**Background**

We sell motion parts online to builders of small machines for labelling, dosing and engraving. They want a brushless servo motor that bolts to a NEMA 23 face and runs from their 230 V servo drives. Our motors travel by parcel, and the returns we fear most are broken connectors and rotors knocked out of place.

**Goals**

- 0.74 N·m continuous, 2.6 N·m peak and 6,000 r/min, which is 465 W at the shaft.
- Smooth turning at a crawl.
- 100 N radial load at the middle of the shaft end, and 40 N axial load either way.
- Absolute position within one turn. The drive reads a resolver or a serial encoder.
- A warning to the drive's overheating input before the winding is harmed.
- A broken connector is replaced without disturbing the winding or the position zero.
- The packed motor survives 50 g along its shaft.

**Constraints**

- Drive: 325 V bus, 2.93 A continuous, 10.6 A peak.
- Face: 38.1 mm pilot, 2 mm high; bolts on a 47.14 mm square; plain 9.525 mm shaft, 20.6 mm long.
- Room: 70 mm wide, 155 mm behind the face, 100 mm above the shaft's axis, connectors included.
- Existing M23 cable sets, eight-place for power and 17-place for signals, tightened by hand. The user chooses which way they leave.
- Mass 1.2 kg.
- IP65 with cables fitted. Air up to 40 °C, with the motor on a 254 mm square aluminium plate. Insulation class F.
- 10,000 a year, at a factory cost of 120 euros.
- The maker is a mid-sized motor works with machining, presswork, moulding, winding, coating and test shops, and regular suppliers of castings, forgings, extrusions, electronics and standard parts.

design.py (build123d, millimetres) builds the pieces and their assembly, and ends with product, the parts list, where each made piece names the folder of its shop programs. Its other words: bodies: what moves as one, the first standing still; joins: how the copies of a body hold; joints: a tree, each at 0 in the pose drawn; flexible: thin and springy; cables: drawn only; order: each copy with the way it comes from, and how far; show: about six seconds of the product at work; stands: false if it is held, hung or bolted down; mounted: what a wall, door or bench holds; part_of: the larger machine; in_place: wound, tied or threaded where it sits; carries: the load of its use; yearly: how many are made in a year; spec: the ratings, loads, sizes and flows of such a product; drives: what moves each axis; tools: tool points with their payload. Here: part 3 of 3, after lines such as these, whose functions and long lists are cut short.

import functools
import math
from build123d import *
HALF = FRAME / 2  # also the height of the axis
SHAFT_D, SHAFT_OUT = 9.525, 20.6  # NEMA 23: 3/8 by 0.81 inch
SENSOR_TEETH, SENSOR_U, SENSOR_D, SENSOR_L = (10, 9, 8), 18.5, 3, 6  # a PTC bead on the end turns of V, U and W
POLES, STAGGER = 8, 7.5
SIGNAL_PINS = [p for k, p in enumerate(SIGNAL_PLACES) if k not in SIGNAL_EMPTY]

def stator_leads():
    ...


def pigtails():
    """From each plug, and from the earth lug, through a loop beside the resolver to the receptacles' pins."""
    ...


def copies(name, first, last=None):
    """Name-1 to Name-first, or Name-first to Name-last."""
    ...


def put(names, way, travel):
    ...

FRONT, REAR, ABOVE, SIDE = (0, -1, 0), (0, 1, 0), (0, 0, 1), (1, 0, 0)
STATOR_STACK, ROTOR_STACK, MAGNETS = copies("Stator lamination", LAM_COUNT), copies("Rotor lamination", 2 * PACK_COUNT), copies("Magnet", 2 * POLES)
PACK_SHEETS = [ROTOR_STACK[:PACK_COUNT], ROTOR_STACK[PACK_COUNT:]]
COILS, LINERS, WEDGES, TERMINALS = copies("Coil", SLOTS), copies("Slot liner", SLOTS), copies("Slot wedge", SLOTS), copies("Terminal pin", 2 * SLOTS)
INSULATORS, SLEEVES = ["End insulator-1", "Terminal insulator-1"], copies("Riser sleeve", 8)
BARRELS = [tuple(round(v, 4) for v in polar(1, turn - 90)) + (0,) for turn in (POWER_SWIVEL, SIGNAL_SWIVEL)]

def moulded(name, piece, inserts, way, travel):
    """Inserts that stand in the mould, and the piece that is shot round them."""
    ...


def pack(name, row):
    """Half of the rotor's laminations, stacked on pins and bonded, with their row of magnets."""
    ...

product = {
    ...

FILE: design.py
    "joins": [
        *[[a, b, "glue"] for a, b in zip(STATOR_STACK, STATOR_STACK[1:])],  # bonding varnish
        *[[a, "Stator housing-1", "glue"] for a in STATOR_STACK], ["Stator pin-1", "Stator housing-1", "press"],  # toughened epoxy, 180 C, which also seals the pin
        [INSULATORS[0], STATOR_STACK[0], "glue"], [INSULATORS[1], STATOR_STACK[-1], "glue"],  # impregnating resin, as on liners, wedges and thermistors; it bonds all that it wets
        *[[piece, coil, "glue"] for pieces in (LINERS, WEDGES) for piece, coil in zip(pieces, COILS)],
        *[[coil, cap, "tie"] for coil in COILS for cap in INSULATORS],
        *[[bead, COILS[k], "glue"] for bead, k in zip(copies("Thermistor", 3), SENSOR_TEETH)],
        *[[pin, INSULATORS[1], "overmould"] for pin in TERMINALS], *[[pin, "Winding board-1", "solder"] for pin in TERMINALS], ["Terminal tape-1", INSULATORS[1], "glue"],
        *[[a, b, "glue"] for sheets in PACK_SHEETS for a, b in zip(sheets, sheets[1:])],  # bonding varnish
        *[[a, "Shaft-1", "glue"] for a in ROTOR_STACK],  # retaining compound, 180 C; the keys carry the torque
        *[[ring, "Shaft-1", "glue"] for ring in copies("Balance ring", 2)],
        *[[magnet, PACK_SHEETS[k // POLES][n], "glue"] for k, magnet in enumerate(MAGNETS) for n in (5, 20, 35)],
        *[["Rotor sleeve-1", ring, "glue"] for ring in copies("Balance ring", 2)],  # the same epoxy also fills the gap over the magnets
        ["Front bearing inner ring-1", "Shaft-1", "press"], ["Rear bearing inner ring-1", "Shaft-1", "press"], ["Circlip-1", "Shaft-1", "snap"],
        ["Shaft seal-1", "Front bell-1", "press"], ["Resolver rotor-1", "Shaft-1", "glue"], ["Rating label-1", "Stator housing-1", "glue"], ["Hot-surface sign-1", "Stator housing-1", "glue"],
        ["Winding socket-1", "Rear bell-1", "snap"], ["Sensor socket-1", "Rear bell-1", "snap"],
        ["Winding plug-1", "Winding socket-1", "snap"], ["Sensor plug-1", "Sensor socket-1", "snap"], ["Resolver plug-1", "Resolver stator-1", "snap"], ["Resolver cap-1", "Resolver stator-1", "glue"],
        *[[ring, "Stator housing-1", "press"] for ring in copies("Screw O-ring", 4)], *[[sleeve, f"Riser-{k // 4 + 1}", "overmould"] for k, sleeve in enumerate(SLEEVES)],
        ["Dowel-1", "Stator housing-1", "press"], ["Dowel-2", "Stator housing-1", "press"], ["Dowel-3", "Rear bell-1", "press"], ["Dowel-4", "Rear bell-1", "press"],
    ],
    "joints": [{"name": "shaft", "type": "hinge", "on": "frame", "moves": "rotor", "at": [0, 0, HALF], "axis": list(FRONT)}],
    # With the magnets at 120 C the winding gives 0.8 N m at 2.93 A and 2.6 N m at 10.6 A; 6000 r/min takes 125 V.
    # At 0.74 N m and 6000 r/min it loses 56 W in the hot copper, 11 in the iron and 8 in seal and bearings. On a 254 mm plate in 40 C air the housing then reaches 100 C,
    # the winding 136 and its end turns 146: class F, and under the thermistors' 155.
    "drives": [{"joint": "shaft", "by": [COILS[0], MAGNETS[0]], "rated": 0.74, "peak": 2.6, "speed": 36000, "brake": False}],
    "tools": [{"on": "Shaft-1", "at": [0, -SHAFT_OUT / 2, HALF], "payload_kg": 10}],
    # Rails, all from the servo drive in its cabinet, which also holds the fuses, limits the current and removes the torque on a stop:
    #   motor power, three phases from a 325 V bus, 2.93 A continuous and 10.6 A peak: power pins 1 to 3, leads of 0.75 mm2, winding plug and socket, pads U, V, W of the winding board, four coils in series each, star point on the board
    #   protective earth: power pin 4, a lead of 0.75 mm2, the lug on the rear bell; housing and front bell through their bare joint faces, the cover through its four collars;
    #     the power shell straight from pin 4 through its earth spring, the signal shell through the cross wire, and both through the risers' metal sleeves
    #   resolver excitation, 7 V 10 kHz 50 mA: two signal pins, the resolver plug, R1 and R2; sine and cosine return on four more, S1 to S4
    #   overheating input, 2.5 V 2 mA: two signal pins, sensor plug and socket, one bead on each phase in series
    "cables": stator_leads() + pigtails(),
    # Screws are set with threadlocker, but for the earth screw: 0.9 N m in the bells, 0.6 in the cover, 0.3 in the keeper and for M2.5. Joint faces, riser seats, threads and the earth boss are masked from the paint.
    "order": [
        moulded("rear insulator", INSULATORS[1], TERMINALS, FRONT, 8), moulded("power riser", "Riser-1", SLEEVES[:4], ABOVE, 16), moulded("signal riser", "Riser-2", SLEEVES[4:], ABOVE, 16),
        # The winder wraps each coil's ends round its pins. They are dip-soldered before the board, with its leads and socket, goes on; then the stator is impregnated.
        {"group": "stator", "steps": [
            {"put": STATOR_STACK[:1]}, *[put(a, REAR, 2) for a in STATOR_STACK[1:]],
            put(LINERS, REAR, 48), put(INSULATORS[0], FRONT, 5), put("@rear insulator", REAR, 5),
            {"put": COILS, "in_place": "wound"}, put(WEDGES, FRONT, 52), put(copies("Thermistor", 3), REAR, 10), put("Winding board-1", REAR, 5), {"put": ["Terminal tape-1"], "in_place": "wound"}]},
        pack("front pack", 0), pack("rear pack", 1),
        {"group": "rotor", "steps": [
            {"put": ["Shaft-1"]}, put("Balance ring-1", REAR, 105), put("@front pack", REAR, 105), put("@rear pack", REAR, 85), put("Balance ring-2", REAR, 65), put("Rotor sleeve-1", REAR, 105),
            # Here the rotor is magnetised in an 8-pole fixture that locates on the tail's flat: north outward over the keyway, then south and north by turns. Then it is balanced.
            put("Bearing keeper-1", FRONT, 40), put(["Front bearing inner ring-1", "Front bearing outer ring-1"], FRONT, 40), put("Circlip-1", FRONT, 30),
            put(["Rear bearing inner ring-1", "Rear bearing outer ring-1"], REAR, 40),
            put("Front bell-1", FRONT, 40), put(copies("Keeper screw", 3), REAR, 15), put("Front O-ring-1", REAR, 125)]},
        # Both sockets hang on the stator's leads, and are snapped in as the bell is brought up to the housing.
        {"group": "rear bell", "steps": [{"put": ["Rear bell-1"]}, put("Rear O-ring-1", FRONT, 8), put("Wave washer-1", FRONT, 18), put(["Dowel-3", "Dowel-4"], REAR, 8), put(["Winding socket-1", "Sensor socket-1"], FRONT, 20)]},
        # The pins are crimped to their pigtails on the bench. Plugs and lug are small enough to drop through flange, riser and port, so the cover is wired and tested before it meets the motor.
        {"group": "power elbow", "steps": [{"put": ["Power elbow-1"]}, put("Earth spring-1", BARRELS[0], 20), put("Power insert-1", BARRELS[0], 20), put(copies("Power pin", 4), BARRELS[0], 30)]},
        {"group": "signal elbow", "steps": [{"put": ["Signal elbow-1"]}, put("Signal insert-1", BARRELS[1], 25), put(copies("Signal pin", len(SIGNAL_PINS)), BARRELS[1], 30)]},
        {"group": "cover", "steps": [
            {"put": ["Rear cover-1"]}, put(copies("Connector gasket", 2), ABOVE, 10), put("@power riser", ABOVE, 10), put("@signal riser", ABOVE, 10),
            put(copies("Connector gasket", 3, 4), ABOVE, 5), put(copies("Receptacle flange", 2), ABOVE, 5), put("Cross wire-1", ABOVE, 20), put(copies("Connector screw", 8), ABOVE, 40),
            put("@power elbow", ABOVE, 10), put("@signal elbow", ABOVE, 10), put("Swivel screw-1", BARRELS[0], 8), put("Swivel screw-2", BARRELS[1], 8)]},
        {"put": ["Stator housing-1"]}, put("Dowel-1", FRONT, 8), put("Dowel-2", REAR, 8), put("Stator pin-1", SIDE, 8), put("@stator", REAR, 80),
        put(copies("Screw O-ring", 4), REAR, 5), put("@rear bell", REAR, 10), put(copies("Bell screw", 5, 8), REAR, 30),
        put("@rotor", FRONT, 130), put(copies("Bell screw", 4), FRONT, 15), put("Shaft seal-1", FRONT, 30),
        put("Resolver rotor-1", REAR, 30), put("Resolver stator-1", REAR, 30), put(copies("Resolver clamp", 3), REAR, 25), put(copies("Clamp screw", 3), REAR, 25),
        # Here the resolver is phased through the open sockets: 2 A DC into U and out of V and W locks the rotor, the resolver is trimmed within its notches
        # until the sine is null and the cosine positive, and only then are the clamps tightened.
        put("Resolver cap-1", REAR, 15), put("Cover gasket-1", REAR, 25),
        # The cover is held 30 mm off while its lug is screwed down and its plugs go in.
        put("Earth lug-1", REAR, 25), put("Earth lock washer-1", REAR, 25), put("Earth screw-1", REAR, 25), put(["Winding plug-1", "Sensor plug-1", "Resolver plug-1"], REAR, 25),
        put("@cover", REAR, 30), put(copies("Cover screw", 4), REAR, 35), put("Rating label-1", SIDE, 5), put("Hot-surface sign-1", ABOVE, 5),
    ],
    "show": [{"move": {"shaft": 90}, "seconds": 0.8}, {"move": {"shaft": -90}, "seconds": 1}, {"move": {"shaft": 1440}, "seconds": 3, "steady": True}, {"move": {"shaft": 1080}, "seconds": 1.2}],
    "carries": [{"on": ["Shaft-1"], "newtons": 100}],
    "stands": False,
    "mounted": ["Front bell-1"],
    "part_of": "a machine's servo axis, with the drive and its fuses in a cabinet",
    # The volts are those of the drive's mains, which never reach the motor directly, and the watts are those at the shaft
    "spec": {"grams": 1200, "volts": 230, "watts": 465, "ip": 65, "mates": [["Front bell-1", "NEMA 23"]],
             "loads": [{"on": "Shaft-1", "newtons": 100, "way": [0, 0, -1], "at": [0, -SHAFT_OUT / 2, HALF]}, {"on": "Shaft-1", "newtons": 40, "way": list(REAR), "at": [0, -SHAFT_OUT, HALF]}]},
}
